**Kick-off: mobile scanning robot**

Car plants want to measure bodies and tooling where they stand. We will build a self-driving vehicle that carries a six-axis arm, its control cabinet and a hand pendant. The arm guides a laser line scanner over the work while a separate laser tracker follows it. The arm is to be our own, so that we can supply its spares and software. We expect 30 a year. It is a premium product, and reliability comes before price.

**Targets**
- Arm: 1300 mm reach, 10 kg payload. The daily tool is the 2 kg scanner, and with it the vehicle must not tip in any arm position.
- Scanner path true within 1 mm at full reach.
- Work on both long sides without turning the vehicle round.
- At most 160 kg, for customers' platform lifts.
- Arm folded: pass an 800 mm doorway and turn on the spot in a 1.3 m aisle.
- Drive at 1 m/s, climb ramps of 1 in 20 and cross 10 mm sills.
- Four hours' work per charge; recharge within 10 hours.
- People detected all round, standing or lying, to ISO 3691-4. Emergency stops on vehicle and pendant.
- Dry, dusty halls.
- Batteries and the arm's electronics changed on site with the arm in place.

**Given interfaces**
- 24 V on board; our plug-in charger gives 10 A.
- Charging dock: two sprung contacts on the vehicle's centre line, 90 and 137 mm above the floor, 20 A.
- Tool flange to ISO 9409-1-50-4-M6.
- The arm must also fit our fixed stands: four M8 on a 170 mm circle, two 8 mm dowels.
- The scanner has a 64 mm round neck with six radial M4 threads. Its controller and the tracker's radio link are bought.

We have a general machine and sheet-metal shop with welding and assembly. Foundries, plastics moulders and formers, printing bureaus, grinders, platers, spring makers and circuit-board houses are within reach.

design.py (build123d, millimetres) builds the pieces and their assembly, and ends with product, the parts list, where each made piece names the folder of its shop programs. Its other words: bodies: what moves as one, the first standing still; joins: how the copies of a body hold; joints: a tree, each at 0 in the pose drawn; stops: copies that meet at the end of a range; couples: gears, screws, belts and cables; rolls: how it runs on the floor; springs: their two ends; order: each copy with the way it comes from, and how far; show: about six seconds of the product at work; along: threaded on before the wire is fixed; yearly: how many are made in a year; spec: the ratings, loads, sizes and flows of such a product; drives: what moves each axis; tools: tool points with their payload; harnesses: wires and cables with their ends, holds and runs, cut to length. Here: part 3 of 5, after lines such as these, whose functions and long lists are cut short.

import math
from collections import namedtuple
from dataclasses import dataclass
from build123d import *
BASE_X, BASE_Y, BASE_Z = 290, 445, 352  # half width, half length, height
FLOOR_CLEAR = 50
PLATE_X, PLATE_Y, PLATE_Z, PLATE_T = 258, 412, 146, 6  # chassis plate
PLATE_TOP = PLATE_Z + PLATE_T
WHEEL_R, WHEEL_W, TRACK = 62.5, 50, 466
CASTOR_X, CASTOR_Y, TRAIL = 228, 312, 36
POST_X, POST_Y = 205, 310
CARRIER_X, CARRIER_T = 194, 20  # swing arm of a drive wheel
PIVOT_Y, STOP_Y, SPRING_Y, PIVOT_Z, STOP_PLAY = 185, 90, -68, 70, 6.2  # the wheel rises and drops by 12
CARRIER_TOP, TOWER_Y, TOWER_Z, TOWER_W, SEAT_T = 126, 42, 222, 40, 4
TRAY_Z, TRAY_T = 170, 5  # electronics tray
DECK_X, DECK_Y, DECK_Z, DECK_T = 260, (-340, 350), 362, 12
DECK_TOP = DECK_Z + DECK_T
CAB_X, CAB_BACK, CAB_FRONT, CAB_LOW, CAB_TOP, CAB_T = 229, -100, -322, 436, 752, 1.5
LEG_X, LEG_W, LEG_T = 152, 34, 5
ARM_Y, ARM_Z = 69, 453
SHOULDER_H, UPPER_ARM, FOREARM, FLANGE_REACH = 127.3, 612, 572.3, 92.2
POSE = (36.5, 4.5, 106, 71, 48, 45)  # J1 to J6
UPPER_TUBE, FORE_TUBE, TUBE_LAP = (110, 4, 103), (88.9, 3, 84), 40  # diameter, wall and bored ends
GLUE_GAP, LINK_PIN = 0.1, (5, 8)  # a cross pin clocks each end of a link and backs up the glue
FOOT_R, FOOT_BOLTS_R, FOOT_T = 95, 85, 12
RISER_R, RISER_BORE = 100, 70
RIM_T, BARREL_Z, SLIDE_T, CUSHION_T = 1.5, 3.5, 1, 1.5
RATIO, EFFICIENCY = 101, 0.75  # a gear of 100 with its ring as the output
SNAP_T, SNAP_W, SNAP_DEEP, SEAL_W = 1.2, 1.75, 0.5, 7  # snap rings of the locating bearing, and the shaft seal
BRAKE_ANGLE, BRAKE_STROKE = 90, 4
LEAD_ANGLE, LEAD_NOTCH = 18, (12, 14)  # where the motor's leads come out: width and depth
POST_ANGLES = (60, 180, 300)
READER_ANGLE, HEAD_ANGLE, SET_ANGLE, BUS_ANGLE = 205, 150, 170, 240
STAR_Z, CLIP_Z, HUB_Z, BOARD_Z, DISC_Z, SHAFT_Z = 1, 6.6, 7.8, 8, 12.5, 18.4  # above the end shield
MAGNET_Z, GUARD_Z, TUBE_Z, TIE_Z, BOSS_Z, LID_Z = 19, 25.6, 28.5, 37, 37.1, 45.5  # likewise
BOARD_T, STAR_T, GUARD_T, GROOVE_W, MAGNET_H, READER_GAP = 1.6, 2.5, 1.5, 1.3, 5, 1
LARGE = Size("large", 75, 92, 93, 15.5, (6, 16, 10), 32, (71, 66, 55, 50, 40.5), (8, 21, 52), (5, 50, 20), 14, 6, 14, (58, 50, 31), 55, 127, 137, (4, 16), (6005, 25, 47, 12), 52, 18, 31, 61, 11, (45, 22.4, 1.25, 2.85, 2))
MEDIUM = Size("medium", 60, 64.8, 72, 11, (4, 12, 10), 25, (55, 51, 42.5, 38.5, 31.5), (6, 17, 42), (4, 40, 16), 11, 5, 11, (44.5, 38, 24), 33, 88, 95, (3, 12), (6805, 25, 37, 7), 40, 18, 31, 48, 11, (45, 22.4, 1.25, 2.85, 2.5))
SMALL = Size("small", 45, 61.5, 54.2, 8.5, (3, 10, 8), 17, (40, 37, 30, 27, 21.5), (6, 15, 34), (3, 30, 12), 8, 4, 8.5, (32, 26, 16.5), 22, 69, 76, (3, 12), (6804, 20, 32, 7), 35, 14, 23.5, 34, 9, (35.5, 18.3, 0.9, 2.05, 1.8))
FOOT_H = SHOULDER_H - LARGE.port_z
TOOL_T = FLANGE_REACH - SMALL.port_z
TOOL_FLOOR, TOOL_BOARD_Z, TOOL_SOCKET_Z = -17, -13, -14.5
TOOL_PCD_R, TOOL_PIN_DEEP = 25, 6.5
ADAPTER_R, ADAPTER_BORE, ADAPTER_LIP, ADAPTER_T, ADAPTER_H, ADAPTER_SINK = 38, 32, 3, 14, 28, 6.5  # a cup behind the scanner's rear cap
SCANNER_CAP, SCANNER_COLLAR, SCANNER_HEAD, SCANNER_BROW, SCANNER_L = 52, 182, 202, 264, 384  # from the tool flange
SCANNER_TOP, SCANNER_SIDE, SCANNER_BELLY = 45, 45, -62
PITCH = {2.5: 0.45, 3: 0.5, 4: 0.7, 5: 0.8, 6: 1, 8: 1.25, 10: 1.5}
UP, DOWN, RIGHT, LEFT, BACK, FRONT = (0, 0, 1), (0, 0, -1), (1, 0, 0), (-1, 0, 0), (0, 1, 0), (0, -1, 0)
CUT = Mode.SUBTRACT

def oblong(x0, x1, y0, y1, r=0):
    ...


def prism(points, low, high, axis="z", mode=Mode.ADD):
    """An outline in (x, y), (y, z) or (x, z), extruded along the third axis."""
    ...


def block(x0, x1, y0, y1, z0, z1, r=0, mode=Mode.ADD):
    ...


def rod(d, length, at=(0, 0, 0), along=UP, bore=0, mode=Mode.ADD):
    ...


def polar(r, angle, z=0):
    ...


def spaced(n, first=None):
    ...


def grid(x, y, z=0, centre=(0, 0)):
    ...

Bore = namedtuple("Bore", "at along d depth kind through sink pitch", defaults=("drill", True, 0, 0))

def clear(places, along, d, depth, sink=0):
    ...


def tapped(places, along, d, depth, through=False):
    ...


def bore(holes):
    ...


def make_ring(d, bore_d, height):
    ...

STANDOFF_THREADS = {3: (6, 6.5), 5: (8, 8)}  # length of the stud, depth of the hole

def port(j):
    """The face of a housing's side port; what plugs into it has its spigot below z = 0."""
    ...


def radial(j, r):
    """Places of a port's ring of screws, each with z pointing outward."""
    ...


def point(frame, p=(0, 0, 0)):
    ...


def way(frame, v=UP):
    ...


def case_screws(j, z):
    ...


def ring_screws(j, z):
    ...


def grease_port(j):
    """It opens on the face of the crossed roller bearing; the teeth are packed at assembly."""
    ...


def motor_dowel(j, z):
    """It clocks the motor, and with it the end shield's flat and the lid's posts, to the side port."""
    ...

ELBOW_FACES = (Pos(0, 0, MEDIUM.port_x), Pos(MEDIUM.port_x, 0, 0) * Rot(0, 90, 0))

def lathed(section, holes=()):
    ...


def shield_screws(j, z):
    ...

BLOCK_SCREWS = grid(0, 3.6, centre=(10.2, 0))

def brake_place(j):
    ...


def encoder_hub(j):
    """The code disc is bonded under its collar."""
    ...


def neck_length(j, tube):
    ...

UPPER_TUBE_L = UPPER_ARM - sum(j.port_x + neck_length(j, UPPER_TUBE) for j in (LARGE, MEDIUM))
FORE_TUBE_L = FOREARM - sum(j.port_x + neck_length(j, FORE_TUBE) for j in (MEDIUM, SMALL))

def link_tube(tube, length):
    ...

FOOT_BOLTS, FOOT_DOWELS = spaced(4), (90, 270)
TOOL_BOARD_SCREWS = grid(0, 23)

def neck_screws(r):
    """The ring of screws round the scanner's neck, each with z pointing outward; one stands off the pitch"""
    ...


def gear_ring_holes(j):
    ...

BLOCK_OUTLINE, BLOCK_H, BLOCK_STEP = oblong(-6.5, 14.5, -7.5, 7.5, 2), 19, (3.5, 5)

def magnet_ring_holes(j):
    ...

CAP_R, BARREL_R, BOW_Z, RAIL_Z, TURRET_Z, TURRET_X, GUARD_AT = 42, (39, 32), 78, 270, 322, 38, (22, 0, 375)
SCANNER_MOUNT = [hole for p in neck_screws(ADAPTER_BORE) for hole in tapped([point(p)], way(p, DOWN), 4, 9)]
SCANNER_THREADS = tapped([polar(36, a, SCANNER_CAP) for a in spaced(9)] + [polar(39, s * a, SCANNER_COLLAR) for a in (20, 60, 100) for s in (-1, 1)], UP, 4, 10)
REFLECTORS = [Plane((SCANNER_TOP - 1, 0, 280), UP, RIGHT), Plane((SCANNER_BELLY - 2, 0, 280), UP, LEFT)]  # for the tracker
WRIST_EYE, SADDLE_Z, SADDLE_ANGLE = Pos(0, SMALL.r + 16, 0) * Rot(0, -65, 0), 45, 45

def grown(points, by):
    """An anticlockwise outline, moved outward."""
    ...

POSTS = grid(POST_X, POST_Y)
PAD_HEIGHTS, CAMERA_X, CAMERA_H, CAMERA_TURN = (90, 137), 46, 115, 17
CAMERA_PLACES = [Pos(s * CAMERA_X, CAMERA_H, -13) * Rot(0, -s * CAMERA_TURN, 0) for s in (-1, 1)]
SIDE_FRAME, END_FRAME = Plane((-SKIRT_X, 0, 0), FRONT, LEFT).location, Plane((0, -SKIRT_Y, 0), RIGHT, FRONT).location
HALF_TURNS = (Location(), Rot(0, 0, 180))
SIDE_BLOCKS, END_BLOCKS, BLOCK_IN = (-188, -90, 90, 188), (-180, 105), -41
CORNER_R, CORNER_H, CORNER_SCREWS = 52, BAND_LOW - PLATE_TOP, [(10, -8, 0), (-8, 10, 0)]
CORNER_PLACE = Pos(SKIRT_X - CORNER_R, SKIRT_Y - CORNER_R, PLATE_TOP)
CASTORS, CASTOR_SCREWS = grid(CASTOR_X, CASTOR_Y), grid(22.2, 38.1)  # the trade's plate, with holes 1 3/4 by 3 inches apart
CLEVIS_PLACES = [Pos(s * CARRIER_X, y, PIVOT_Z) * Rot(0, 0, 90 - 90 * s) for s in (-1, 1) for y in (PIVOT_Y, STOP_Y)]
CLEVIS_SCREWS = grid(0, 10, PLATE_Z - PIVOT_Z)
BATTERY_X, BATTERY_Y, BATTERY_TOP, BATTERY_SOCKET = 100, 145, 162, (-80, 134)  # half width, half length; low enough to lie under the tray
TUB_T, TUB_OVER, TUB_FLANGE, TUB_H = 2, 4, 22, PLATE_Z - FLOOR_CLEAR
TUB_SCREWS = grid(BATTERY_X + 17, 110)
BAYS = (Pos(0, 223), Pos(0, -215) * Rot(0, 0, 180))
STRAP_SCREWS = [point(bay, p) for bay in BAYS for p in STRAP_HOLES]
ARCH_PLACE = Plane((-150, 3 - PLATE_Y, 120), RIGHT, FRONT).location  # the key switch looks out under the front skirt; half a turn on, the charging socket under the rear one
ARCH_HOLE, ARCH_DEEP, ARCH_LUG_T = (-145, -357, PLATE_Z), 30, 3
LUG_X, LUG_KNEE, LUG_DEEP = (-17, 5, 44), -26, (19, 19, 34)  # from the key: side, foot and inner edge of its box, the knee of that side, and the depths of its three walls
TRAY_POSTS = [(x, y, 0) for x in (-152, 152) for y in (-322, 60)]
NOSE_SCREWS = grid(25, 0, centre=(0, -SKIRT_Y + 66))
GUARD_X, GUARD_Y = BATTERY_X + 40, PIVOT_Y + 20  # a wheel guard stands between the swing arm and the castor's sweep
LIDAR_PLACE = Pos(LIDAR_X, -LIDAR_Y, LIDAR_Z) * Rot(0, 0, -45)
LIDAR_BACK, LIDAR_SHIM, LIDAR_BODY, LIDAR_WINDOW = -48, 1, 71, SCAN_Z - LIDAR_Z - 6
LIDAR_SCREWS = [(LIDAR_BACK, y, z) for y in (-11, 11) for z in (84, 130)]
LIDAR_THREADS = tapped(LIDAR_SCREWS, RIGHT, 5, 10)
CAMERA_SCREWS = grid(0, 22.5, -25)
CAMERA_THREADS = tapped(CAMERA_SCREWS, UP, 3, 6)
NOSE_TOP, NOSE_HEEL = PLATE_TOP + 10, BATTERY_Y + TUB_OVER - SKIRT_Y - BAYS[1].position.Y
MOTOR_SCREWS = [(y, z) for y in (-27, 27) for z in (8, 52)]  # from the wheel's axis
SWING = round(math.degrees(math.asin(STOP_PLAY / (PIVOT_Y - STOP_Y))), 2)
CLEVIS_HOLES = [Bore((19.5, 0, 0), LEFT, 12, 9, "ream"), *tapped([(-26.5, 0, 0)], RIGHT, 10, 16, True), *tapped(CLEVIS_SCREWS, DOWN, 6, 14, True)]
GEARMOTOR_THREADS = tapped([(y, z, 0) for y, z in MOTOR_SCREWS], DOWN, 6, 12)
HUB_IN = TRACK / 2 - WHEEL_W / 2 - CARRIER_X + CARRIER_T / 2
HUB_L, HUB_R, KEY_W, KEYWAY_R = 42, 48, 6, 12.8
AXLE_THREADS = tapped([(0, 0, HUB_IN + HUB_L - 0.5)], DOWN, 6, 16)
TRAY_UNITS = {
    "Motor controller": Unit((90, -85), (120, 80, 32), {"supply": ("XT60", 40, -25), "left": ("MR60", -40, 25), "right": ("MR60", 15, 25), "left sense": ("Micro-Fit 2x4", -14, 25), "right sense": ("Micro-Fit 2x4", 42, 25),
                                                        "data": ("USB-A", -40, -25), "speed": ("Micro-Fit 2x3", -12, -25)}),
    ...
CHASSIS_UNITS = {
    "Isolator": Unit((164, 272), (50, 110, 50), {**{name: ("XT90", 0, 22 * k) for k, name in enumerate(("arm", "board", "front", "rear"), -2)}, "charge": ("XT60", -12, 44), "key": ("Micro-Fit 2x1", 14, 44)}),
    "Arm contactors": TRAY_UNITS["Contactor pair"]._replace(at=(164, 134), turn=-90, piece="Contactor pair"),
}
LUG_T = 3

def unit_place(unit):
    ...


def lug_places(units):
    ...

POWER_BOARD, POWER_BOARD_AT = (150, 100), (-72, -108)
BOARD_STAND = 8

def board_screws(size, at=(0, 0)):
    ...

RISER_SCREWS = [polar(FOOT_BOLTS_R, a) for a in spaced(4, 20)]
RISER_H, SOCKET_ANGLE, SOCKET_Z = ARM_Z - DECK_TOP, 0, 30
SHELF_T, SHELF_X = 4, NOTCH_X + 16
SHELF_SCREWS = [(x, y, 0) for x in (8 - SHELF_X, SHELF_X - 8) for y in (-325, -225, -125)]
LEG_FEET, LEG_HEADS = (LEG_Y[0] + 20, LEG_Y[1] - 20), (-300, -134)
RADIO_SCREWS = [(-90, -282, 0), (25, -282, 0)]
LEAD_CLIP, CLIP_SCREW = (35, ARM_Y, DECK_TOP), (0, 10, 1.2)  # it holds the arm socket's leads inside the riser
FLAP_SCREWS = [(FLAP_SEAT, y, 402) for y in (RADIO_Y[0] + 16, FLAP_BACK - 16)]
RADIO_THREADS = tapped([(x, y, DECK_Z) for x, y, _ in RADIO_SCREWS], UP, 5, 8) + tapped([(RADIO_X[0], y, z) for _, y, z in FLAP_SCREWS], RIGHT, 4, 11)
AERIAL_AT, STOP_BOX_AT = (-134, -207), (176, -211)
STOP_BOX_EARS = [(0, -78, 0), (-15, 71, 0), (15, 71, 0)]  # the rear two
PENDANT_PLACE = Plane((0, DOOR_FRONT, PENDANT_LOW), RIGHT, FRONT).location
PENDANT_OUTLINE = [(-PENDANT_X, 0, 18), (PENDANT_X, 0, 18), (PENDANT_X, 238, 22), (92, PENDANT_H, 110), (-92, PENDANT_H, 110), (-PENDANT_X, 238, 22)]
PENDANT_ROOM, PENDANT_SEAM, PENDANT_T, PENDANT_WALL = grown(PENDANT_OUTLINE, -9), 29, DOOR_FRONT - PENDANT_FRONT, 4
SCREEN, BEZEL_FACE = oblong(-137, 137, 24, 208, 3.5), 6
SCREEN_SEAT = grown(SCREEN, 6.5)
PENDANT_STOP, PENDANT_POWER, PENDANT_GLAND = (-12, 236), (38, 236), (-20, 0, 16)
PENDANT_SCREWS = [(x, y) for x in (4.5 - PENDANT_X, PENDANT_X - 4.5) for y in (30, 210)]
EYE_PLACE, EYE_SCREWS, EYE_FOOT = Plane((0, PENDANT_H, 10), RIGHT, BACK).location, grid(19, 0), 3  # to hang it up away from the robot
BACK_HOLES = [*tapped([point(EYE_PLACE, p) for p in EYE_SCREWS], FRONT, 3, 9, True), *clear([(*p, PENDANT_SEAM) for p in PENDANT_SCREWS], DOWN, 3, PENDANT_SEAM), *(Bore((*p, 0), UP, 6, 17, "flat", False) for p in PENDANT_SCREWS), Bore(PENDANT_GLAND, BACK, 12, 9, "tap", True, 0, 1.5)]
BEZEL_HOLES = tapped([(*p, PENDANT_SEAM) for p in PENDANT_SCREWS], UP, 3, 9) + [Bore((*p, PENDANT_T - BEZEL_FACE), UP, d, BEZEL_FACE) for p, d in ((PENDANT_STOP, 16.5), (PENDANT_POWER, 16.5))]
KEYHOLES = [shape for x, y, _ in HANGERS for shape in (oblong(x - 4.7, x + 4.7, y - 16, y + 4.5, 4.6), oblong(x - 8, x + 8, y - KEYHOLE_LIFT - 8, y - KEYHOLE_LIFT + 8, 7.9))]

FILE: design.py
def make_pendant_back():
    with BuildPart() as part:
        prism(PENDANT_OUTLINE, 0, PENDANT_SEAM)
        prism(PENDANT_ROOM, PENDANT_WALL, PENDANT_SEAM, mode=CUT)
        for shape in KEYHOLES:
            prism(shape, 0, PENDANT_WALL, mode=CUT)
        bore(BACK_HOLES)
    return part.part


def make_pendant_eye():
    with BuildPart() as part:
        prism([(-24, 0), (24, 0), (24, EYE_FOOT, 1), (14, EYE_FOOT, 2), (8, 13, 6), (-8, 13, 6), (-14, EYE_FOOT, 2), (-24, EYE_FOOT, 1)], -5, 5, "y")
        prism(oblong(-6, 6, EYE_FOOT, 9, 2.9), -5, 5, "y", CUT)
        bore(clear(EYE_SCREWS, UP, 3, EYE_FOOT))
    return part.part


def make_pendant_bezel():
    with BuildPart() as part:
        prism(PENDANT_OUTLINE, PENDANT_SEAM, PENDANT_T)
        fillet(part.edges().group_by(Axis.Z)[-1], 6)
        prism(PENDANT_ROOM, PENDANT_SEAM, PENDANT_T - BEZEL_FACE, mode=CUT)
        prism(SCREEN_SEAT, PENDANT_SEAM, PENDANT_T - PENDANT_WALL, mode=CUT)
        prism(SCREEN, PENDANT_SEAM, PENDANT_T, mode=CUT)
        bore(BEZEL_HOLES)
    return part.part


def make_touchscreen():
    face = PENDANT_T - PENDANT_WALL
    with BuildPart() as part:
        prism(grown(SCREEN, 6), face - 9, face)
        block(-70, 70, 90, 160, face - 26, face - 9, 3)
    return part.part


def hanger_stud():
    return [(0, 0), (4.5, 0, -0.3), (4.5, PENDANT_WALL + 0.2), (7, PENDANT_WALL + 0.2, -0.4), (7, 8, -0.8), (0, 8)], tapped([(0, 0, 8)], DOWN, 4, 8, True)


def make_hanger_stud():
    return lathed(*hanger_stud())


def make_pendant_stop_button():
    return lathed([(0, -26), (8, -26), (8, 2), (12, 2), (12, 8), (15.5, 9, 1), (14.5, 22, 4), (0, 23)])


def make_stop_collar():
    return make_ring(42, 16.2, 2)


def make_push_button():
    return lathed([(0, -24), (8, -24), (8, 0), (11, 0), (11, 2.5, 1), (8, 2.5), (8, 3.5, 0.8), (0, 3.5)])


# ---------------------------------------------------------------- stop box
BOX_X, BOX_Y, BOX_SEAM, BOX_H, BOX_WALL, BOX_ROOF, TONGUE_R = 40, 64, 30, 76, 3, 5, 24
BOX_SCREWS, BOX_BUTTONS = grid(BOX_X - 7, BOX_Y - 7), (-18, 32)
BOX_THREADS = tapped([(x, y, BOX_SEAM) for x, y, _ in BOX_SCREWS], DOWN, 3, 9)  # moulded-in inserts
BOX_HOLES = BOX_THREADS + [Bore((0, BOX_Y, BOX_SEAM + 2), FRONT, 12.4, BOX_WALL)]


def box_half(low, high, floor):
    block(-BOX_X, BOX_X, -BOX_Y, BOX_Y, low, high, 6)
    block(BOX_WALL - BOX_X, BOX_X - BOX_WALL, BOX_WALL - BOX_Y, BOX_Y - BOX_WALL, low + floor, high + floor, 3, CUT)
    for x, y, _ in BOX_SCREWS:
        rod(11, high - low, (x, y, low))


def make_stop_box_base():
    with BuildPart() as part:
        box_half(0, BOX_SEAM, BOX_WALL)
        for s in (-1, 1):
            prism([(-34, s * (BOX_Y - 1)), (34, s * (BOX_Y - 1)), (0, s * 96, 12)], 0, 4)
            rod(2 * TONGUE_R, BOX_WALL, (0, s * BOX_Y, BOX_SEAM + 2), (0, -s, 0))
        rod(22, 1, (0, -BOX_Y, BOX_SEAM + 2), BACK, 19, CUT)  # knock-out
        bore(clear(STOP_BOX_EARS, UP, 5, 4) + BOX_HOLES)
    return part.part


def make_stop_box_lid():
    with BuildPart() as part:
        box_half(BOX_SEAM, BOX_H, -BOX_ROOF)
        chamfer(part.faces().sort_by(Axis.Z)[-1].outer_wire().edges(), 1.5)
        rod(2 * TONGUE_R + 0.8, 2 * BOX_Y, (0, -BOX_Y, BOX_SEAM + 2), BACK, mode=CUT)
        block(-TONGUE_R - 0.4, TONGUE_R + 0.4, -BOX_Y, BOX_Y, BOX_SEAM, BOX_SEAM + 2, mode=CUT)
        tops = [(x, y, BOX_H) for x, y, _ in BOX_SCREWS]
        bore(clear(tops, DOWN, 3, BOX_H) + [Bore(p, DOWN, 6.5, BOX_H - BOX_SEAM - 23, "flat") for p in tops] + [Bore((0, y, BOX_H), DOWN, 22.5, BOX_ROOF) for y in BOX_BUTTONS])
    return part.part


def make_box_stop_button():
    return lathed([(0, -34), (11, -34), (11, 0), (15, 0), (15, 9), (12, 9), (12, 19), (18, 20, 1), (22, 46, 3), (0, 48)])


def make_reset_button():
    return lathed([(0, -34), (11, -34), (11, 0), (15, 0), (15, 10, 1.5), (11.5, 10), (11.5, 11.5, 1), (0, 11.5)])


# ---------------------------------------------------------------- parts list
PIECES, PLACES, BODIES, JOINS, JOINTS, STOPS, SPRINGS, COUPLES, DRIVES, WHEELS = {}, {}, {"base": []}, [], [], [], [], [], [], []
ALLOY, SHEET_ALLOY, CASTING, STEEL, SHEET = "aluminium 6061-T6", "aluminium 5052-H32", "aluminium A356", "mild steel S235", "steel DC01"
BASE_GREY, CABINET_GREY, JOINT_GREY, PALE_BLUE = "#5f636d plastic", "#8e8788 paint", "#9a9698 paint", "#bfdcee paint"


def made(name, material, finish, **more):
    PIECES[name] = dict(folder=name.lower().replace(" ", "_"), material=material, finish=finish, **more)
    return name


def bought(name, sold_as, finish=None, grams=None, threads=(), **more):
    PIECES[name] = {key: value for key, value in dict(bought=sold_as, finish=finish, grams=grams, threads=list(threads), **more).items() if value}
    return name


def thread(male, d, pitch, z0, z1):
    return {"male": male, "d": d, "pitch": pitch, "from": [0, 0, z0], "to": [0, 0, z1]}


def threads_of(holes):
    return [{"male": False, "d": h.d, "pitch": h.pitch, "from": h.at, "to": tuple(Vector(h.at) + Vector(h.along) * h.depth)} for h in holes]


def screw(kind, d, length):
    """Cap screws are 12.9, the others 10.9."""
    return bought(f"{kind} screw M{d}x{length}", f"{dict(Cap='ISO4762', Button='ISO7380', Sunk='ISO10642')[kind]} M{d}x{length}", "zinc steel" if d > 3 else None)


def dowel(d, length):
    return bought(f"Dowel {d}x{length}", f"ISO2338 {d}x{length}")


def standoff(d, length):
    stud, hole = STANDOFF_THREADS[d]
    return bought(f"Standoff M{d}x{length}", f"hexagon spacer M{d} x {length}, male and female", "nickel", material="brass", threads=[thread(True, d, PITCH[d], 0, -stud), thread(False, d, PITCH[d], length, length - hole)])


def panel_nut(d):
    return bought(f"Panel nut M{d}", f"panel nut M{d} x 1", "zinc steel", 5, [thread(False, d, 1, 0, 4)])


def gland(d, cable):
    return bought(f"Gland M{d} for {cable}", f"cable gland M{d} x 1.5, long thread", "black plastic", 8, [thread(True, d, 1.5, 0, -11)], material="PA6")


def facing(p, z):
    return Plane(p, z_dir=z).location


class Stage:
    """A sub-assembly: it places copies in its frame, and notes the order in which they go on."""

    def __init__(self, name, frame=Location(), body="base", travel=200):
        self.name, self.frame, self.body, self.travel, self.steps = name, frame, body, travel, []

    def at(self, frame, body=None):
        view = Stage(self.name, frame, body or self.body, self.travel)
        view.steps = self.steps
        return view

    def copy(self, piece, place=Location(), body=None):
        PLACES.setdefault(piece, []).append(self.frame * (place if isinstance(place, Location) else Pos(*place)))
        BODIES.setdefault(body or self.body, []).append(name := f"{piece}-{len(PLACES[piece])}")
        return name

    def step(self, names, side=UP, travel=None, **how):
        first = not any("put" in step for step in self.steps)
        self.steps.append({"put": names, **({} if first else how or {"from": way(self.frame, side), "travel": travel or self.travel})})

    def put(self, piece, *places, side=UP, travel=None, body=None, join=None, **how):
        names = [self.copy(piece, place, body) for place in places or [Location()]]
        self.step(names, side, travel, **how)
        JOINS.extend([name, *join] for name in names if join)
        return names[0] if len(names) == 1 else names

    def screws(self, kind, d, length, points, side=UP, z=None, travel=None):
        return self.put(screw(kind, d, length), *(facing(p if z is None else (*p[:2], z), side) for p in points), side=side, travel=travel or length + 8)

    def fit(self, group, side=UP, travel=None, **how):
        self.steps.append({"group": group.name, "steps": group.steps})
        self.step(["@" + group.name], side, travel, **how)


def joint(name, on, moves, frame, axis=UP, kind="hinge", **more):
    JOINTS.append(dict(name=name, type=kind, on=on, moves=moves, at=point(frame), axis=way(frame, axis), **more))


def stop(name, at, *between):
    STOPS.append(dict(joint=name, at=at, between=list(between)))


# ---------------------------------------------------------------- assembly of the base
def build_chassis(line):
    plate = line.put(made("Chassis plate", STEEL, "black paint"))
    weld = (plate, "weld")  # MIG
    line.put(made("Wheel guard", STEEL, "black paint"), *(turn * Pos(0, GUARD_Y) for turn in HALF_TURNS), side=DOWN, join=weld)
    line.put(made("Switch lug", STEEL, "black paint"), *(turn * ARCH_PLACE for turn in HALF_TURNS), side=DOWN, join=weld)
    towers = line.put(made("Spring tower", STEEL, "black paint"), *grid(CARRIER_X, 0, centre=(0, SPRING_Y)), join=weld)
    line.put(made("Lidar bracket", STEEL, "black paint"), *(turn * LIDAR_PLACE for turn in HALF_TURNS), join=weld)
    posts = line.put(made("Deck post", STEEL, "black paint"), *grid(POST_X, POST_Y, PLATE_TOP), join=weld)
    walls = line.put(made("Chassis wall", STEEL, "black paint"), *grid(POST_X, 0), travel=260, join=weld)
    JOINS.extend([walls[k // 2], post, "weld"] for k, post in enumerate(posts))
    return towers


def axle_frame(s):
    return Plane((s * (CARRIER_X - CARRIER_T / 2), 0, WHEEL_R), (0, s, 0), (s, 0, 0)).location

def build_drive(line, name, s, tower):
    arm, wheel, out = f"{name} carrier", f"{name} wheel", (s, 0, 0)
    motor = "brushless geared motor 24 V 200 W, 18:1, with brake and encoder"
    seat, low, high = made("Spring seat", ALLOY, "aluminium"), (s * CARRIER_X, SPRING_Y, CARRIER_TOP), (s * CARRIER_X, SPRING_Y, TOWER_Z)
    line.put(seat, facing(high, DOWN), side=DOWN, join=(tower, "press"))
    spring = line.put(made("Wheel spring", "spring steel", "blackened steel"), (*low[:2], CARRIER_TOP + SEAT_T), side=DOWN)
    unit = Stage(f"{name} drive", body=arm)
    carrier = unit.put(made("Drive carrier", ALLOY, "aluminium"), Plane.YZ.offset(s * CARRIER_X - CARRIER_T / 2).location)
    unit.put(bought("Pivot bush", "sintered bronze bush 12 x 16 x 20", "bronze", material="phosphor bronze"), facing((s * (CARRIER_X - CARRIER_T / 2), PIVOT_Y, PIVOT_Z), out), side=out, join=(carrier, "press"))
    unit.put(seat, low, join=(carrier, "press"))
    axle = unit.at(axle_frame(s))
    case = axle.copy(bought("Gearmotor", motor, "black paint", 3300, threads_of(GEARMOTOR_THREADS)))
    shaft = axle.copy(bought("Gearmotor shaft", motor, "steel", 300, threads_of(AXLE_THREADS)), body=wheel)
    axle.step([case, shaft], DOWN)
    axle.screws("Button", 6, 30, MOTOR_SCREWS, z=CARRIER_T)
    places = CLEVIS_PLACES[s + 1:s + 3]
    for place in places:
        line.put(made("Clevis", ALLOY, "aluminium"), place, side=DOWN)
        line.at(place).screws("Cap", 6, 16, CLEVIS_SCREWS, z=PLATE_TOP - PIVOT_Z)
    line.fit(unit, DOWN)
    bolt = bought("Shoulder screw", "shoulder screw ISO 7379, 12 x 30, M10", "blackened steel", threads=[thread(True, 10, 1.5, -30, -45)], material="alloy steel 42CrMo4")
    pins = line.put(bolt, *(place * facing(CLEVIS_HOLES[0].at, RIGHT) for place in places), side=out)
    rim = Stage(wheel, axle_frame(s) * Pos(0, 0, HUB_IN), wheel)
    hub = rim.put(made("Wheel hub", ALLOY, "black paint"))
    tyre = rim.put(made("Drive tyre", "TPU", "#3f8fc8 rubber"), join=(hub, "overmould"))
    outer = line.at(rim.frame, wheel)
    outer.fit(rim)
    outer.put(bought("Wheel washer", "mudguard washer 6.4 x 30 x 2", "zinc steel", material=STEEL), (0, 0, HUB_L))
    outer.screws("Button", 6, 16, [(0, 0, HUB_L + 2)])
    joint(f"{name} suspension", "base", arm, Pos(s * CARRIER_X, PIVOT_Y, PIVOT_Z), RIGHT, range=[-SWING, SWING])  # the wheel drops over a dip, or when a sill lifts the castors
    joint(wheel, arm, wheel, Pos(s * TRACK / 2, 0, WHEEL_R), RIGHT)
    for end in (-SWING, SWING):
        stop(f"{name} suspension", end, carrier, pins[1])
    SPRINGS.append({"copy": spring, "from": [arm, (*low[:2], CARRIER_TOP + SEAT_T)], "to": ["base", (*high[:2], TOWER_Z - SEAT_T)]})
    DRIVES.append(dict(joint=wheel, by=[case, shaft], rated=10, peak=30, speed=1010, brake=True))
    WHEELS.append([wheel, tyre])


def build_castor(line, k, at):
    fork, wheel, sold_as = f"castor {k} fork", f"castor {k} wheel", "swivel castor 125 x 32, 125 kg, ball bearings"
    here = line.at(Pos(*at))
    parts = [here.copy(bought("Castor plate", sold_as, "zinc steel", 220)), here.copy(bought("Castor fork", sold_as, "#2b2b30 paint", 420), body=fork),
             here.copy(bought("Castor wheel", sold_as, "black plastic", 220), facing((0, TRAIL, WHEEL_R), RIGHT), wheel), here.copy(bought("Castor tyre", sold_as, "#55555a rubber", 140), facing((0, TRAIL, WHEEL_R), RIGHT), wheel)]
    here.step(parts, DOWN)
    here.screws("Button", 6, 12, CASTOR_SCREWS, DOWN, PLATE_Z - 5, 13)
    joint(f"castor {k} swivel", "base", fork, Pos(*at[:2], PLATE_Z - 12))
    joint(wheel, fork, wheel, Pos(at[0], at[1] + TRAIL, WHEEL_R), RIGHT)
    WHEELS.append([wheel, parts[3]])


SOLD_AS = {"Motor controller": ("two-channel brushless motor controller 24 V 2 x 30 A with brake outputs and encoder feed-through", 450), "Contactor pair": ("two 24 V 60 A safety contactors in series, with mirror contacts", 500),
           "Safety controller": ("safety PLC 24 V 6 W with speed monitor and Ethernet", 450), "Base computer": ("passively cooled computer 24 V 25 W with gyro", 800), "Router": ("wireless router 24 V 5 W, five ports", 200),
           "Isolator": ("remote battery isolator switch 24 V 100 A with two outputs and an unswitched charging input, each fused by a self-resetting breaker", 450), "Arm converter": ("DC converter 24 V to 48 V 1200 W with soft start", 1700),
           "Arm computer": ("control computer 12 V 25 W", 800), "Computer converter": ("DC converter 24 V to 12 V 60 W", 200), "Brake resistor": ("aluminium-clad resistor 3.3 ohm 100 W with 100 C thermostat and thermal fuse", 150)}
UNIT_PLACES = {}


def fit_units(stage, units, length=6):
    for name, unit in units.items():
        sold_as, grams = SOLD_AS[piece := unit.piece or name]
        UNIT_PLACES[name] = stage.put(bought(piece, sold_as, "#e2c012 plastic" if name == "Safety controller" else "dark grey paint", grams), unit_place(unit)), stage.frame * unit_place(unit)
    stage.screws("Cap", 4, length, lug_places(units), z=LUG_T)


def fit_board(stage, name, size, at):
    stage.put(standoff(3, BOARD_STAND), *board_screws(size, at))
    stage.put(made(name, "FR4", "green plastic"), (*at, BOARD_STAND))
    stage.screws("Button", 3, 6, board_screws(size, at), z=BOARD_STAND + BOARD_T)


def inserts(stage, points, side, hosts):
    names = stage.put(bought("Insert M5x8", "INSERT M5x8"), *(facing(p, side) for p in points), side=side, travel=20)
    JOINS.extend([name, host, "press"] for name, host in zip(names, hosts))  # pressed in hot


def build_skirt(line, frame, piece, kind, blocks):
    number, seats = len(PLACES.get("Side diffuser", []) + PLACES.get("End diffuser", [])) + 1, [(x, PLATE_TOP, BLOCK_IN) for x in blocks]
    panel = Stage(f"skirt {number}", frame, travel=80)
    shell = panel.put(made(piece, "ABS", BASE_GREY))
    feet = panel.put(made("Skirt block", "ABS", "black plastic"), *((x, 0, 0) for x in blocks), side=DOWN, join=(shell, "glue"))
    inserts(panel, seats, FRONT, feet)
    band = Stage(f"light band {number}", frame, travel=60)
    cover = band.put(made(f"{kind} diffuser", "PC", "#8f96ff plastic"))
    band.put(bought(f"{kind} light strip", "RGB LED strip 24 V 5 W", "white plastic", 30), side=FRONT, join=(cover, "glue"))
    panel.fit(band, BACK)
    JOINS.extend([cover, foot_block, "glue"] for foot_block in feet)
    line.at(frame).fit(panel, travel=120)
    line.screws("Button", 5, 12, [point(frame, p) for p in seats], DOWN, PLATE_Z)


def build_base(line):
    for name, s, tower in zip(("left", "right"), (-1, 1), build_chassis(line)):
        build_drive(line, name, s, tower)
    for k, at in enumerate(CASTORS, 1):
        build_castor(line, k, at)
    for turn in HALF_TURNS:
        corner = line.at(turn * LIDAR_PLACE)
        corner.put(bought("Lidar shim", "laminated shim washer 5.3 x 12 x 1, in leaves of 0.05", "stainless steel", material="stainless steel 304"), *(facing(p, LEFT) for p in LIDAR_SCREWS), side=RIGHT)
        corner.put(bought("Lidar", "270 degree safety laser scanner 24 V 6 W", "black plastic", 1200, threads_of(LIDAR_THREADS)), side=RIGHT)
        corner.screws("Cap", 5, 12, [(x - LIDAR_SHIM - 4, y, z) for x, y, z in LIDAR_SCREWS], LEFT)
    pad = made("Battery pad", "foam", "black rubber")
    for k, bay in enumerate(BAYS, 1):
        clamp = Stage(f"battery strap {k}", bay, travel=80)
        strap = clamp.put(made("Battery strap", SHEET, "zinc steel"))
        clamp.put(pad, *grid(BATTERY_X - 20, 0, BATTERY_TOP - 1), side=DOWN, join=(strap, "glue"))
        line.fit(clamp, travel=260)
    line.screws("Button", 6, 8, STRAP_SCREWS, z=PLATE_TOP + 2)
    fit_units(line.at(Pos(0, 0, PLATE_TOP)), CHASSIS_UNITS, 8)
    (front, rear), barrel, sold_as = (line.at(turn * ARCH_PLACE) for turn in HALF_TURNS), [thread(True, 22, 1, 0, -ARCH_DEEP)], "key switch, 22 mm, 24 V, with leads"
    front.step([front.copy(bought("Key switch", sold_as, "black plastic", 45, barrel)), front.copy(bought("Key", sold_as, "nickel", 8))], travel=60)
    rear.put(bought("Charging socket", "charging socket 24 V 10 A, 22 mm, with leads", "black plastic", 80, barrel), travel=60)
    for arch in (front, rear):
        arch.put(panel_nut(22), (0, 0, -ARCH_LUG_T - 4), path=[way(arch.frame, (0, 0, -max(LUG_DEEP))), (0, 0, -90)])
    for k, bay in enumerate(BAYS, 1):
        pack = Stage(f"battery {k}", bay, travel=130)
        tub = pack.put(made("Battery tub", STEEL, "black paint"), (0, 0, FLOOR_CLEAR))
        pack.put(pad, *(facing((a * (BATTERY_X - 1), b * (BATTERY_Y - 1), 100), (a, b, 0)) for a, b, _ in (LEFT, RIGHT, FRONT, BACK)), join=(tub, "glue"))
        pack.put(bought("Battery", "lithium NMC battery 24 V 40 Ah with BMS protection, thermistor and 35 A fuse", "#30343c plastic", 11000))
        line.fit(pack, path=[(0, 0, 1 - FLOOR_CLEAR), way(bay, (0, 400, 0))])
        line.at(bay).screws("Button", 6, 8, TUB_SCREWS, DOWN, PLATE_Z - TUB_T)
    nose = Stage("nose", END_FRAME, travel=80)
    nose.put(made("Nose holder", "PA12", "black plastic"))
    for place in CAMERA_PLACES:
        seat = nose.at(END_FRAME * place)
        seat.put(bought("Depth camera", "stereo depth camera, USB, 5 V 2 W", "black plastic", 72, threads_of(CAMERA_THREADS)))
        seat.screws("Cap", 3, 10, CAMERA_SCREWS, DOWN, -31, 30)
    nose.put(made("Charging pad", "brass C360", "nickel"), *((0, y, -20) for y in PAD_HEIGHTS))
    nose.put(bought("Pad sleeve", "brass spacer sleeve 5.3 x 8 x 32", "brass", material="brass C360"), *((0, y, -52) for y in PAD_HEIGHTS), side=DOWN)
    nose.put(bought("Washer M5", "ISO7089 M5", "brass"), *((0, y, -53) for y in PAD_HEIGHTS), side=DOWN)
    nose.screws("Cap", 5, 40, [(0, y, -53) for y in PAD_HEIGHTS], DOWN)
    line.fit(nose, FRONT)
    line.screws("Cap", 5, 16, NOSE_SCREWS, z=NOSE_TOP)
    line.put(standoff(5, TRAY_Z - PLATE_TOP), *((x, y, PLATE_TOP) for x, y, _ in TRAY_POSTS))
    tray = Stage("electronics", Pos(0, 0, TRAY_Z + TRAY_T), travel=100)
    tray.put(made("Electronics tray", SHEET_ALLOY, "aluminium"), (0, 0, -TRAY_T))
    fit_units(tray, TRAY_UNITS, 8)
    fit_board(tray, "Power board", POWER_BOARD, POWER_BOARD_AT)
    line.fit(tray, travel=260)
    line.screws("Button", 5, 12, TRAY_POSTS, z=TRAY_Z + TRAY_T)
    for k, turn in enumerate(HALF_TURNS, 1):
        corner = Stage(f"corner {k}", turn * CORNER_PLACE, travel=80)
        cover = corner.put(made("Corner cover", "PA12", "#3a3a42 plastic"))
        inserts(corner, CORNER_SCREWS, DOWN, [cover] * 2)
        corner.put(made("Corner window", "resin", "#1c2260 plastic"), join=(cover, "glue"))
        line.fit(corner)
        line.at(corner.frame).screws("Button", 5, 12, CORNER_SCREWS, DOWN, -PLATE_T, 14)
    for turn, end in zip(HALF_TURNS, ("Front skirt", "Rear skirt")):
        build_skirt(line, turn * SIDE_FRAME, "Side skirt", "Side", SIDE_BLOCKS)
        build_skirt(line, turn * END_FRAME, end, "End", END_BLOCKS)
    line.put(made("Top cover", "ABS", BASE_GREY))
    line.put(made("Cover washer", "rubber EPDM", "black rubber"), *grid(POST_X, POST_Y, BASE_Z))


RISER_PLACE = Pos(0, ARM_Y, DECK_TOP)
ARM_SOCKET = RISER_PLACE * facing(polar(RISER_R - 3, SOCKET_ANGLE, SOCKET_Z), polar(1, SOCKET_ANGLE))


def build_deck(line):
    deck, under = Stage("deck", travel=120), DECK_Z - SHELF_T
    deck.put(made("Deck plate", ALLOY, "aluminium"), (0, 0, DECK_Z))
    stand = deck.put(made("Riser", ALLOY, "aluminium"), RISER_PLACE)
    deck.at(RISER_PLACE).screws("Sunk", 8, 30, RISER_SCREWS, DOWN, 0.14 - DECK_T)
    deck.at(RISER_PLACE).put(dowel(8, 20), *(polar(FOOT_BOLTS_R, a, RISER_H - 10) for a in FOOT_DOWELS), join=(stand, "press"))
    deck.at(ARM_SOCKET).put(bought("Arm socket", "M23 panel socket with leads, 9 poles (8 and screen), 8 A each", "nickel", 70, [thread(True, 20, 1.5, 0, -16)]))
    deck.put(bought("Cable clip", "nylon P-clip 6.4 for M4", "black plastic", material="PA6"), LEAD_CLIP)
    deck.at(Pos(*LEAD_CLIP)).screws("Cap", 4, 8, [CLIP_SCREW])
    deck.put(made("Cabinet shelf", SHEET_ALLOY, "black paint"), (0, 0, under), side=DOWN)
    deck.screws("Button", 5, 10, SHELF_SCREWS, DOWN, under)
    deck.put(made("Cabinet leg", "stainless steel 304", "stainless steel"), *grid(LEG_X, 0))
    deck.screws("Button", 5, 10, [(x, y) for x in (-LEG_X, LEG_X) for y in LEG_FEET], DOWN, under)
    deck.put(bought("Radio link", "real-time radio link to the tracker, 24 V 10 W", "#e4e0dc paint", 1100, threads_of(RADIO_THREADS)), path=[(70, 0, 0), (0, 0, 120)])
    deck.screws("Button", 5, 10, RADIO_SCREWS, DOWN, under)
    line.fit(deck)
    line.screws("Cap", 10, 30, POSTS, z=DECK_TOP)
    line.put(bought("Radio flap", "service hood of the radio link", "white plastic", material="ABS"), side=LEFT, travel=60)
    line.screws("Cap", 4, 40, FLAP_SCREWS, LEFT)


# ---------------------------------------------------------------- assembly of the arm
SIZES = (LARGE, LARGE, MEDIUM, SMALL, SMALL, SMALL)
AXES = ("base turn", "shoulder", "elbow", "wrist 1", "wrist 2", "wrist 3")
LINKS = ("base", "shoulder link", "upper arm", "forearm", "wrist 1 link", "wrist 2 link", "tool")
# Each joint has all the travel that there is room for, and no stop. On this vehicle the shoulder comes up to the cabinet's back at both ends of the base turn,
# and the upper arm to the deck at 120 to either side; the elbow folds until the wrist comes up to the shoulder. The wrists turn twice round.
RANGES = ((-20, 198), (-120, 120), (-160, 160), (-360, 360), (-360, 360), (-360, 360))
SPEEDS = (120, 120, 180, 180, 180, 180)
# Every stop, the buttons' too, is a ramp (category 1), and then the contactors drop. Two controllers on the safety board watch it, each by one encoder of every joint.
RATINGS = {LARGE: (3.6, 14.5, 330), MEDIUM: (1.75, 10.7, 150), SMALL: (0.5, 3, 56)}  # the motor's N m and phase amps without end; the joint's peak N m
MASSES = {LARGE: (1250, 1400, 290, 950, 300), MEDIUM: (560, 610, 140, 400, 130), SMALL: (250, 270, 50, 130, 40)}  # gear case, ring, wave generator, stator, rotor


def arm_frames():
    turn = lambda angle: Rot(0, 0, angle)
    o1 = Pos(0, ARM_Y, ARM_Z + FOOT_H)
    h1 = o1 * turn(POSE[0])
    o2 = h1 * port(LARGE)
    h2 = o2 * turn(180 + POSE[1])
    h3 = h2 * Pos(UPPER_ARM, 0, LARGE.port_z - MEDIUM.port_z) * turn(180)
    o3 = h3 * turn(180 + POSE[2])
    elbow = o3 * ELBOW_FACES[0].inverse()
    h4 = elbow * Pos(FOREARM, 0, SMALL.port_z) * Rot(0, 180, 0)
    o4 = h4 * turn(180 - POSE[3])
    h5 = o4 * port(SMALL).inverse()
    o5 = h5 * turn(180 + POSE[4])
    h6 = o5 * port(SMALL).inverse()
    return (h1, h2, h3, h4, h5, h6), (o1, o2, o3, o4, o5, h6 * turn(POSE[5])), elbow


HOUSINGS, OUTPUTS, ELBOW = arm_frames()
FLANGE = OUTPUTS[5] * Pos(0, 0, -TOOL_T) * Rot(180, 0, 0)
STRAP_PLACE = HOUSINGS[1] * port(LARGE) * Pos(0, 0, 34) * Rot(0, 0, -70)
SADDLE_PLACE = HOUSINGS[4] * Pos(0, 0, SADDLE_Z) * Rot(0, 0, SADDLE_ANGLE)


def build_joint(k):
    j, axis, rotor, pin, clutch = SIZES[k], AXES[k], f"{AXES[k]} rotor", f"{AXES[k]} brake", f"{AXES[k]} clutch"
    own, driven = (LINKS[k + 1], LINKS[k]) if k < 2 else (LINKS[k], LINKS[k + 1])
    size, kit, grams = " " + j.name, " small" if j is SMALL else " large", MASSES[j]
    gear = f"strain wave reducer size {j.gear}, ratio 100, high-torque hat type with crossed roller bearing"
    motor = f"frameless servo motor 48 V, {2 * j.motor_radii[1]} mm, {RATINGS[j][0]} Nm"
    level = lambda z: (0, 0, j.shield_z + z)
    posts = lambda z: [polar(j.post_r, a, j.shield_z + z) for a in POST_ANGLES]

    def fit_bearing(stage, z, side):
        rings = [stage.copy(bought(ring + size, f"BEARING {j.bearing[0]}"), (0, 0, z), body) for ring, body in (("Inner ring", rotor), ("Outer ring", own))]
        stage.step(rings, side)
        JOINS.append([rings[0], shaft, "press"])

    def snap_ring(name, seat):
        return bought(name, f"flat snap ring without lugs for a {seat}, {SNAP_T} thick, in steps of 0.025", "blackened steel", material="spring steel", flexible=True)

    spindle = Stage(rotor, HOUSINGS[k], rotor)
    shaft = spindle.put(made("Rotor shaft" + size, "steel C45", "steel"))
    magnets = spindle.put(bought("Rotor" + size, motor, "steel", grams[4]), (0, 0, j.stator_z + 3), join=(shaft, "glue"))
    fit_bearing(spindle, j.rear_z, UP)

    drive = Stage(f"{axis} motor", HOUSINGS[k], own)
    can = drive.put(made("Motor housing" + size, ALLOY, "aluminium"))
    stator = drive.put(bought("Stator" + size, motor, "copper", grams[3]), (0, 0, j.stator_z), join=(can, "glue"))
    drive.put(bought("Lead grommet", "slide-in grommet for a notch of 12", "black rubber", material="silicone"), Rot(0, 0, LEAD_ANGLE) * Pos(j.motor_radii[1], 0, j.lead_z), join=(can, "glue"))
    drive.put(dowel(3, 8), motor_dowel(j, j.ledge_z - 3.8), travel=120, join=(can, "press"))
    # The front bearing locates the rotor: each of its rings lies between a shoulder and a snap ring, picked to leave no end play. They take the wave generator's
    # thrust, 207, 120 or 66 N either way; the weakest groove bears 6 kN. The rear bearing floats under the wave spring.
    fit_bearing(drive, j.front_z, DOWN)
    drive.put(snap_ring("Bore snap ring" + size, f"{j.bearing[2]} bore"), (0, 0, j.front_z - SNAP_T), side=DOWN, join=(can, "snap"))
    drive.fit(spindle)
    drive.put(snap_ring("Shaft snap ring" + kit, f"{j.bearing[1]} shaft"), (0, 0, j.front_z - SNAP_T), side=DOWN, body=rotor, join=(shaft, "snap"))
    drive.put(bought("Shaft seal" + size, f"radial shaft seal {j.bearing[1]} x {j.seal_d} x {SEAL_W}", "black rubber", 8, material="rubber NBR"), (0, 0, j.seal_z), side=DOWN, join=(can, "press"))

    unit = Stage(f"{axis} joint", HOUSINGS[k], own)
    unit.put(made("Housing" + size, CASTING, JOINT_GREY))
    unit.fit(drive, DOWN)
    unit.put(bought("Wave spring" + size, f"wave spring washer for a {j.bearing[2]} bore, 0.5 thick, 1.8 free", "blackened steel", material="spring steel", flexible=True), level(-2))
    shield = unit.put(made("End shield" + size, ALLOY, "aluminium"))
    unit.screws("Cap", *j.shield_screw, shield_screws(j, j.shield_z))
    output = unit.at(OUTPUTS[k], driven)  # the rotor runs in both its bearings before the gear goes on
    case = unit.copy(bought("Gear case" + size, gear, "steel", grams[0]))
    ring = output.copy(bought("Gear ring" + size, gear, "steel", grams[1], threads_of(gear_ring_holes(j))))
    cam = unit.copy(bought("Wave generator" + size, gear, "steel", grams[2]), (0, 0, j.cam_z), rotor)
    unit.step([case, ring, cam], DOWN)
    JOINS.append([cam, shaft, "press"])
    unit.screws("Cap", *j.gear_screw[:2], case_screws(j, j.gear_levels[1]), DOWN, travel=90)
    unit.screws("Button", 3, 5, [grease_port(j)], LEFT)  # with thread sealant
    hub = Stage(f"{axis} output", OUTPUTS[k], driven)
    flange = hub.put(made("Output flange" + size, ALLOY, "aluminium"))
    hub.put(made("Cable tube" + size, ALLOY, "aluminium"), (0, 0, 1), join=(flange, "press"))
    hub.put(made("Felt ring" + kit, "felt", "grey felt"), (0, 0, j.cam_z - 1), join=(flange, "glue"))
    hub.put(made("Slide ring cushion" + size, "foam", "black rubber"), (0, 0, BARREL_Z - SLIDE_T - CUSHION_T))
    hub.put(made("Slide ring" + size, "PTFE", "black plastic"), (0, 0, BARREL_Z - SLIDE_T))
    output.fit(hub, DOWN)
    output.screws("Cap", j.gear_screw[0], j.gear_screw[2], ring_screws(j, 0), DOWN, travel=40)

    # The disc spring clamps the star on the shaft's shoulder with 1500, 740 or 380 N, after the star's own dishing. Shoulder and shim slip at 4.5, 2.2 or
    # 0.9 N m, over twice what the rated load brings back through the gear, and so spare the teeth when the pin drops at speed. The shim is picked at the slip test.
    star = unit.put(made("Brake star" + kit, "spring steel", "blackened steel"), level(STAR_Z), body=clutch)
    spring_size = " x ".join(f"{v:g}" for v in j.clutch[:3])
    disc = unit.put(bought("Disc spring" + size, f"disc spring DIN 2093, {spring_size}", "blackened steel", material="spring steel", flexible=True), level(STAR_Z + STAR_T - 0.2), body=rotor)
    unit.put(bought("Clutch shim" + size, f"shim washer DIN 988, {2 * j.end_r} x {j.shim_t}", "steel", material="spring steel"), level(CLIP_Z - j.shim_t), body=rotor)
    unit.put(bought("Circlip" + kit, f"circlip DIN 471, {2 * j.end_r} x 1.2", "blackened steel", material="spring steel", flexible=True), level(CLIP_Z), body=rotor, join=(shaft, "snap"))

    brake = Stage(pin, HOUSINGS[k] * brake_place(j), own, 50)
    guide = brake.put(made("Brake block", ALLOY, "aluminium"))
    bolt, sold_as = Stage(f"{pin} pin", brake.frame, pin, 30), "pull solenoid actuator 12 V 2.5 W with M8 nose"
    plunger = bolt.put(bought("Solenoid plunger", sold_as, "steel", 1.5))
    bolt.put(made("Brake pin", "alloy steel 42CrMo4", "steel"), side=DOWN, join=(plunger, "glue"))
    brake.fit(bolt)
    spring = brake.put(made("Brake spring", "spring steel", "steel"), (0, 0, 15))
    solenoid = brake.put(bought("Solenoid", sold_as, "zinc steel", 14, [thread(True, 8, 1, BLOCK_H, 15.5)]))
    unit.fit(brake)
    unit.at(brake.frame).screws("Cap", 3, 25, BLOCK_SCREWS, z=BLOCK_H)

    unit.put(standoff(3, BOARD_Z), *posts(0))
    if j is SMALL:  # under the sockets that stand far from a post
        unit.put(bought("Board support", f"self-adhesive nylon board support 5 x {BOARD_Z}", "white plastic", material="PA6"), *(polar(j.r - 9, a, j.shield_z) for a in (124, BUS_ANGLE)), join=(shield, "glue"))
    if j is LARGE:
        unit.put(bought("Gap pad", "self-adhesive thermal gap pad 8 x 38 x 8, 5 W/mK", "grey rubber", material="silicone"), level(0), join=(shield, "glue"))
    card = Stage(f"{axis} board", HOUSINGS[k] * Pos(*level(BOARD_Z)), own, 30)
    board = card.put(made("Drive board" + size, "FR4", "green plastic"))
    card.put(bought("Optical reader", "reflective encoder module 3.3 V, channels A, B and index, 5 pins", "black plastic", 0.15), Rot(0, 0, READER_ANGLE) * Pos(j.optical_r, 0, BOARD_T), join=(board, "solder"))
    card.put(bought("Magnetic reader", "absolute side-shaft magnetic angle sensor module 3.3 V, SPI, 6 pins", "black plastic", 1), Rot(0, 0, HEAD_ANGLE) * Pos(j.magnetic_r, 0, BOARD_T), join=(board, "solder"))
    unit.fit(card)
    # Both encoders sit on hubs with a set screw, so they and the board come out under the lid.
    coder, grub = Stage(f"{axis} code disc", HOUSINGS[k], rotor, 30), bought("Set screw", "ISO4026 M2.5x3")
    collar = coder.put(made("Encoder hub" + kit, ALLOY, "aluminium"), level(HUB_Z))
    coder.put(bought("Encoder disc" + kit, f"reflective code disc with index, {2 * j.disc_r:g} mm, track on {2 * j.optical_r:g}", "chrome", 3), level(DISC_Z), side=DOWN, join=(collar, "glue"))
    unit.fit(coder)
    outward = polar(1, SET_ANGLE)
    unit.put(grub, Pos(*level(HUB_Z)) * facing(encoder_hub(j)[1][0].at, outward) * Pos(0, 0, -0.02), side=outward, travel=j.r, body=rotor)
    absolute = unit.at(HOUSINGS[k] * Pos(*level(MAGNET_Z)) * Rot(0, 0, 180), driven)
    absolute.put(bought("Magnet ring" + kit, f"two-pole encoder magnet ring on a hub, {2 * j.disc_r:g} mm", "blackened steel", 12, threads_of(magnet_ring_holes(j))))
    absolute.put(grub, facing(magnet_ring_holes(j)[0].at, RIGHT), side=RIGHT, travel=20)
    unit.put(standoff(3, 16), *posts(BOARD_Z + BOARD_T))
    guard = Stage(f"{axis} plate", HOUSINGS[k] * Pos(*level(GUARD_Z)), own, 20)
    plate = guard.put(made("Encoder plate" + size, SHEET_ALLOY, "aluminium"))
    guard.put(made("Tube bush" + kit, "acetal (POM)", "black plastic"), side=DOWN, join=(plate, "press"))
    unit.fit(guard)  # it centres itself on the tube before the standoffs clamp it
    unit.put(standoff(3, 10), *posts(GUARD_Z + GUARD_T))

    sense = -1 if k == 3 else 1
    joint(axis, LINKS[k], LINKS[k + 1], HOUSINGS[k] * Pos(0, 0, sum(j.gear_levels[1:]) / 2), (0, 0, sense), range=[end - POSE[k] for end in RANGES[k]])
    joint(rotor, own, rotor, HOUSINGS[k] * Pos(0, 0, j.stator_z), (0, 0, sense))
    joint(clutch, rotor, clutch, HOUSINGS[k] * Pos(*level(STAR_Z + STAR_T / 2)), holds_by=[disc, star])
    joint(pin, own, pin, brake.frame * Pos(0, 0, 7), DOWN, "slide", range=[0, BRAKE_STROKE])
    stop(pin, 0, plunger, solenoid)
    stop(pin, BRAKE_STROKE, plunger, guide)
    SPRINGS.append({"copy": spring, "from": [pin, point(brake.frame, (0, 0, 15))], "to": [own, point(brake.frame, (0, 0, 22))]})
    COUPLES.append(dict(follows=rotor, drive=axis, ratio=-RATIO if k < 2 else RATIO, between=[cam, case if k < 2 else ring], unit=True))
    DRIVES.append(dict(joint=axis, by=[stator, magnets], rated=int(RATINGS[j][0] * RATIO * EFFICIENCY), peak=RATINGS[j][2], speed=SPEEDS[k], brake=True))
    DRIVES.append(dict(joint=pin, by=[solenoid, plunger], rated=1, peak=2.5, speed=200))  # at mid-stroke and pulled in, against a spring of 0.4 to 0.9 N
    return unit


def build_link(name, frame, far, body, sizes, tube, length):
    link, neck = Stage(name.lower() + " tube", frame, body, 60), Pos(0, 0, neck_length(sizes[0], tube))
    pipe, ends = link.put(made(f"{name} tube", ALLOY, "aluminium"), neck), (Location(), frame.inverse() * far)
    for j, place, side, hole in zip(sizes, ends, (DOWN, UP), link_tube(tube, length)[1]):
        end = link.put(made(f"{name} end {j.name}", ALLOY, "aluminium"), place, side=side, join=(pipe, "glue"))
        link.put(dowel(*LINK_PIN), neck * facing(hole.at, hole.along), side=LEFT, join=(end, "press"))
    return link


def close_port(line, j, frame, body):
    """The ring of screws round a port, and the rubber ring that is stretched over their heads."""
    for place in radial(j, j.seat_r - 0.2):
        line.at(frame * place, body).put(screw("Sunk", *j.port_screw[:2]), travel=25)
    line.at(frame, body).put(made(f"Flat ring {j.name}", "rubber NBR", "black rubber"), (0, 0, 0.25 - j.band), in_place="opened")


def build_arm(line):
    stand = line.at(Pos(0, ARM_Y, ARM_Z))
    stand.put(made("Foot", ALLOY, "aluminium"))
    stand.screws("Cap", 8, 30, [polar(FOOT_BOLTS_R, a, FOOT_T) for a in FOOT_BOLTS])
    ports = [h * port(j) for h, j in zip(HOUSINGS, SIZES)]

    def plug(group, j, frame, body, side):
        line.at(frame).fit(group, side, 60)
        close_port(line, j, frame, body)

    plug(build_joint(0), LARGE, OUTPUTS[0], LINKS[0], UP)
    plug(build_joint(1), LARGE, ports[0], LINKS[1], UP)
    plug(build_link("Upper arm", ports[1], ports[2], LINKS[2], (LARGE, MEDIUM), UPPER_TUBE, UPPER_TUBE_L), LARGE, ports[1], LINKS[2], UP)
    plug(build_joint(2), MEDIUM, ports[2], LINKS[2], DOWN)
    line.at(ELBOW, LINKS[3]).put(made("Elbow", CASTING, JOINT_GREY), side=DOWN)
    close_port(line, MEDIUM, OUTPUTS[2], LINKS[3])
    plug(build_link("Forearm", ELBOW * ELBOW_FACES[1], ports[3], LINKS[3], (MEDIUM, SMALL), FORE_TUBE, FORE_TUBE_L), MEDIUM, ELBOW * ELBOW_FACES[1], LINKS[3], UP)
    for k in (3, 4, 5):
        plug(build_joint(k), SMALL, ports[k], LINKS[k], DOWN)
    tool = Stage("tool flange", OUTPUTS[5], "tool", 40)
    tool.put(made("Tool flange", ALLOY, "aluminium"))
    tool.put(bought("Tool socket", "M8 panel socket, 8 pins, with leads", "nickel", 6, [thread(True, 8, 1, 0, -8)]), facing((SMALL.r - 0.5, 0, TOOL_SOCKET_Z), RIGHT), side=RIGHT)
    tool.put(bought("Board spacer", "nylon spacer 3.2 x 6 x 4", "white plastic", material="PA6"), *((x, y, TOOL_FLOOR) for x, y, _ in TOOL_BOARD_SCREWS))
    tool.put(made("Tool board", "FR4", "green plastic"), (0, 0, TOOL_BOARD_Z))
    tool.screws("Cap", 3, 12, TOOL_BOARD_SCREWS, z=TOOL_BOARD_Z + BOARD_T)
    plug(tool, SMALL, OUTPUTS[5], "tool", DOWN)
    for k, j in enumerate(SIZES):
        top = line.at(HOUSINGS[k], LINKS[k + 1] if k < 2 else LINKS[k])
        top.put(made(f"Lid gasket {j.name}", "foam", "grey rubber"), j.rim.location, travel=50)
        top.put(made(f"Lid {j.name}", "PA12", PALE_BLUE), travel=50)
        seats = [polar(j.post_r, a, j.shield_z + BOSS_Z + 3) for a in POST_ANGLES]
        top.put(bought("Sealing washer", "NYLON M3"), *seats, travel=20)
        top.put(bought("Button screw M3x8", "ISO7380 M3x8", "stainless steel"), *((x, y, z + 0.5) for x, y, z in seats), travel=20)


def build_scanner(line):
    tool, sold_as = line.at(FLANGE, "tool"), "laser line scanner with reflector body, 24 V 12 W"
    tool.put(dowel(6, 16), (TOOL_PCD_R, 0, -TOOL_PIN_DEEP), travel=20)
    tool.put(made("Scanner adapter", ALLOY, "black paint"), travel=40)
    tool.screws("Cap", 6, 14, [polar(TOOL_PCD_R, a, ADAPTER_T - ADAPTER_SINK) for a in spaced(4)])
    flanks = lambda x, z, along: [Plane((x, s * SCANNER_SIDE, z), along, (0, s, 0)) for s in (-1, 1)]
    edges = [Plane((x, 0, SCANNER_HEAD - 5), BACK, out) for x, out in ((SCANNER_TOP, RIGHT), (SCANNER_BELLY, LEFT))]
    lamps = [Plane(p, UP, RIGHT) for p in ((TURRET_X, 0, TURRET_Z), (GUARD_AT[0] + 4, 12, GUARD_AT[2]))]
    trim = (("plate", "aluminium", 10, [Plane.XY]), ("bow", "aluminium", 15, [Plane.XY]), ("rail", "aluminium", 15, flanks(0, RAIL_Z, RIGHT)), ("strip", "aluminium", 1, edges + flanks(-34, RAIL_Z - 28, UP)),
            ("reflector", "chrome", 4, REFLECTORS), ("guard", "aluminium", 25, [Plane(GUARD_AT)]), ("lamp", "#4fe09a plastic", 0.4, lamps))
    tool.step([tool.copy(bought("Scanner", sold_as, "black plastic", 1500, threads_of(SCANNER_MOUNT + SCANNER_THREADS))),
               *(tool.copy(bought("Scanner " + name, sold_as, finish, grams), place.location) for name, finish, grams, places in trim for place in places),
               *(tool.copy(bought("Scanner screw", sold_as, "stainless steel", 1.5, [thread(True, 4, 0.7, 0, -8)]), facing(h.at, DOWN)) for h in SCANNER_THREADS)], travel=40)
    for place in neck_screws(ADAPTER_R - 0.2):
        tool.at(FLANGE * place).put(screw("Sunk", 4, 12), travel=25)
    line.put(bought("Arm strap", "cable strap with an open snap clip, for a tube of 110", "black plastic", material="PA6", flexible=True), STRAP_PLACE, body="upper arm", join=("Upper arm tube-1", "tie"), in_place="tied")
    line.at(SADDLE_PLACE, "wrist 1 link").put(bought("Wrist saddle", "bonded cable saddle 40 x 40 with its tie", "black plastic", material="PA6"), side=BACK, travel=40, join=("Housing small-2", "glue"))


# ---------------------------------------------------------------- assembly of the cabinet
STOP_BOX_PLACE, AERIAL_PLACE = Pos(*STOP_BOX_AT, CAB_TOP), Pos(*AERIAL_AT, CAB_TOP)

def build_pendant():
    front = Stage("pendant front", PENDANT_PLACE, "pendant", 60)
    bezel = front.put(made("Pendant bezel", "ABS", PALE_BLUE))
    front.put(bought("Stop collar", "yellow legend plate for a 16 mm stop button", "#f0c010 plastic", 2), (*PENDANT_STOP, PENDANT_T))
    front.put(bought("Pendant stop button", "emergency stop button, 16 mm, two NC contacts", "#e8432e plastic", 25, [thread(True, 16, 1, 0, -12)]), (*PENDANT_STOP, PENDANT_T))
    front.put(bought("Push button", "push button, 16 mm, 24 V", "white plastic", 12, [thread(True, 16, 1, 0, -12)]), (*PENDANT_POWER, PENDANT_T))
    front.put(panel_nut(16), *((*p, PENDANT_T - BEZEL_FACE - 4) for p in (PENDANT_STOP, PENDANT_POWER)), side=DOWN)
    front.put(bought("Touchscreen", "12 inch touch display with controller, 24 V 10 W", "#e6eef6 plastic", 650), side=DOWN, join=(bezel, "glue"))
    pendant = Stage("pendant", PENDANT_PLACE, "pendant", 60)
    pendant.put(made("Pendant back", "ABS", "grey plastic"))
    pendant.put(gland(12, 6), facing(PENDANT_GLAND, FRONT), side=FRONT)
    top = pendant.at(PENDANT_PLACE * EYE_PLACE)
    top.put(made("Pendant eye", "PA12", "black plastic"))
    top.screws("Cap", 3, 10, EYE_SCREWS, z=EYE_FOOT)
    pendant.fit(front)
    pendant.screws("Cap", 3, 20, PENDANT_SCREWS, DOWN, 17, 45)
    return pendant


def build_stop_box():
    lid = Stage("stop box lid", STOP_BOX_PLACE, travel=80)
    lid.put(bought("Stop box lid", "lid of a two-button control station", "#f2e030 plastic", material="PC"))
    for y, (name, sold_as, finish) in zip(BOX_BUTTONS, (("Box stop button", "emergency stop button, 22 mm, two NC contacts", "#e8432e plastic"), ("Reset button", "push button, 22 mm, 24 V", "#45454c plastic"))):
        lid.put(bought(name, sold_as, finish, 50, [thread(True, 22, 1, 0, -12)]), (0, y, BOX_H))
    lid.put(panel_nut(22), *((0, y, BOX_H - BOX_ROOF - 4) for y in BOX_BUTTONS), side=DOWN)
    box = Stage("stop box", STOP_BOX_PLACE, travel=80)
    box.put(bought("Stop box base", "base of a two-button control station", "black plastic", threads=threads_of(BOX_THREADS), material="PC"))
    box.put(gland(12, 6), facing((0, BOX_Y, BOX_SEAM + 2), BACK), side=BACK)
    box.put(bought("Nut M12", "ISO4035 M12x1.5"), facing((0, BOX_Y - BOX_WALL, BOX_SEAM + 2), FRONT), path=[(0, -10, 0), (0, 0, 60)])
    box.fit(lid)
    box.screws("Cap", 3, 30, BOX_SCREWS, z=BOX_SEAM + 23, travel=60)
    return box
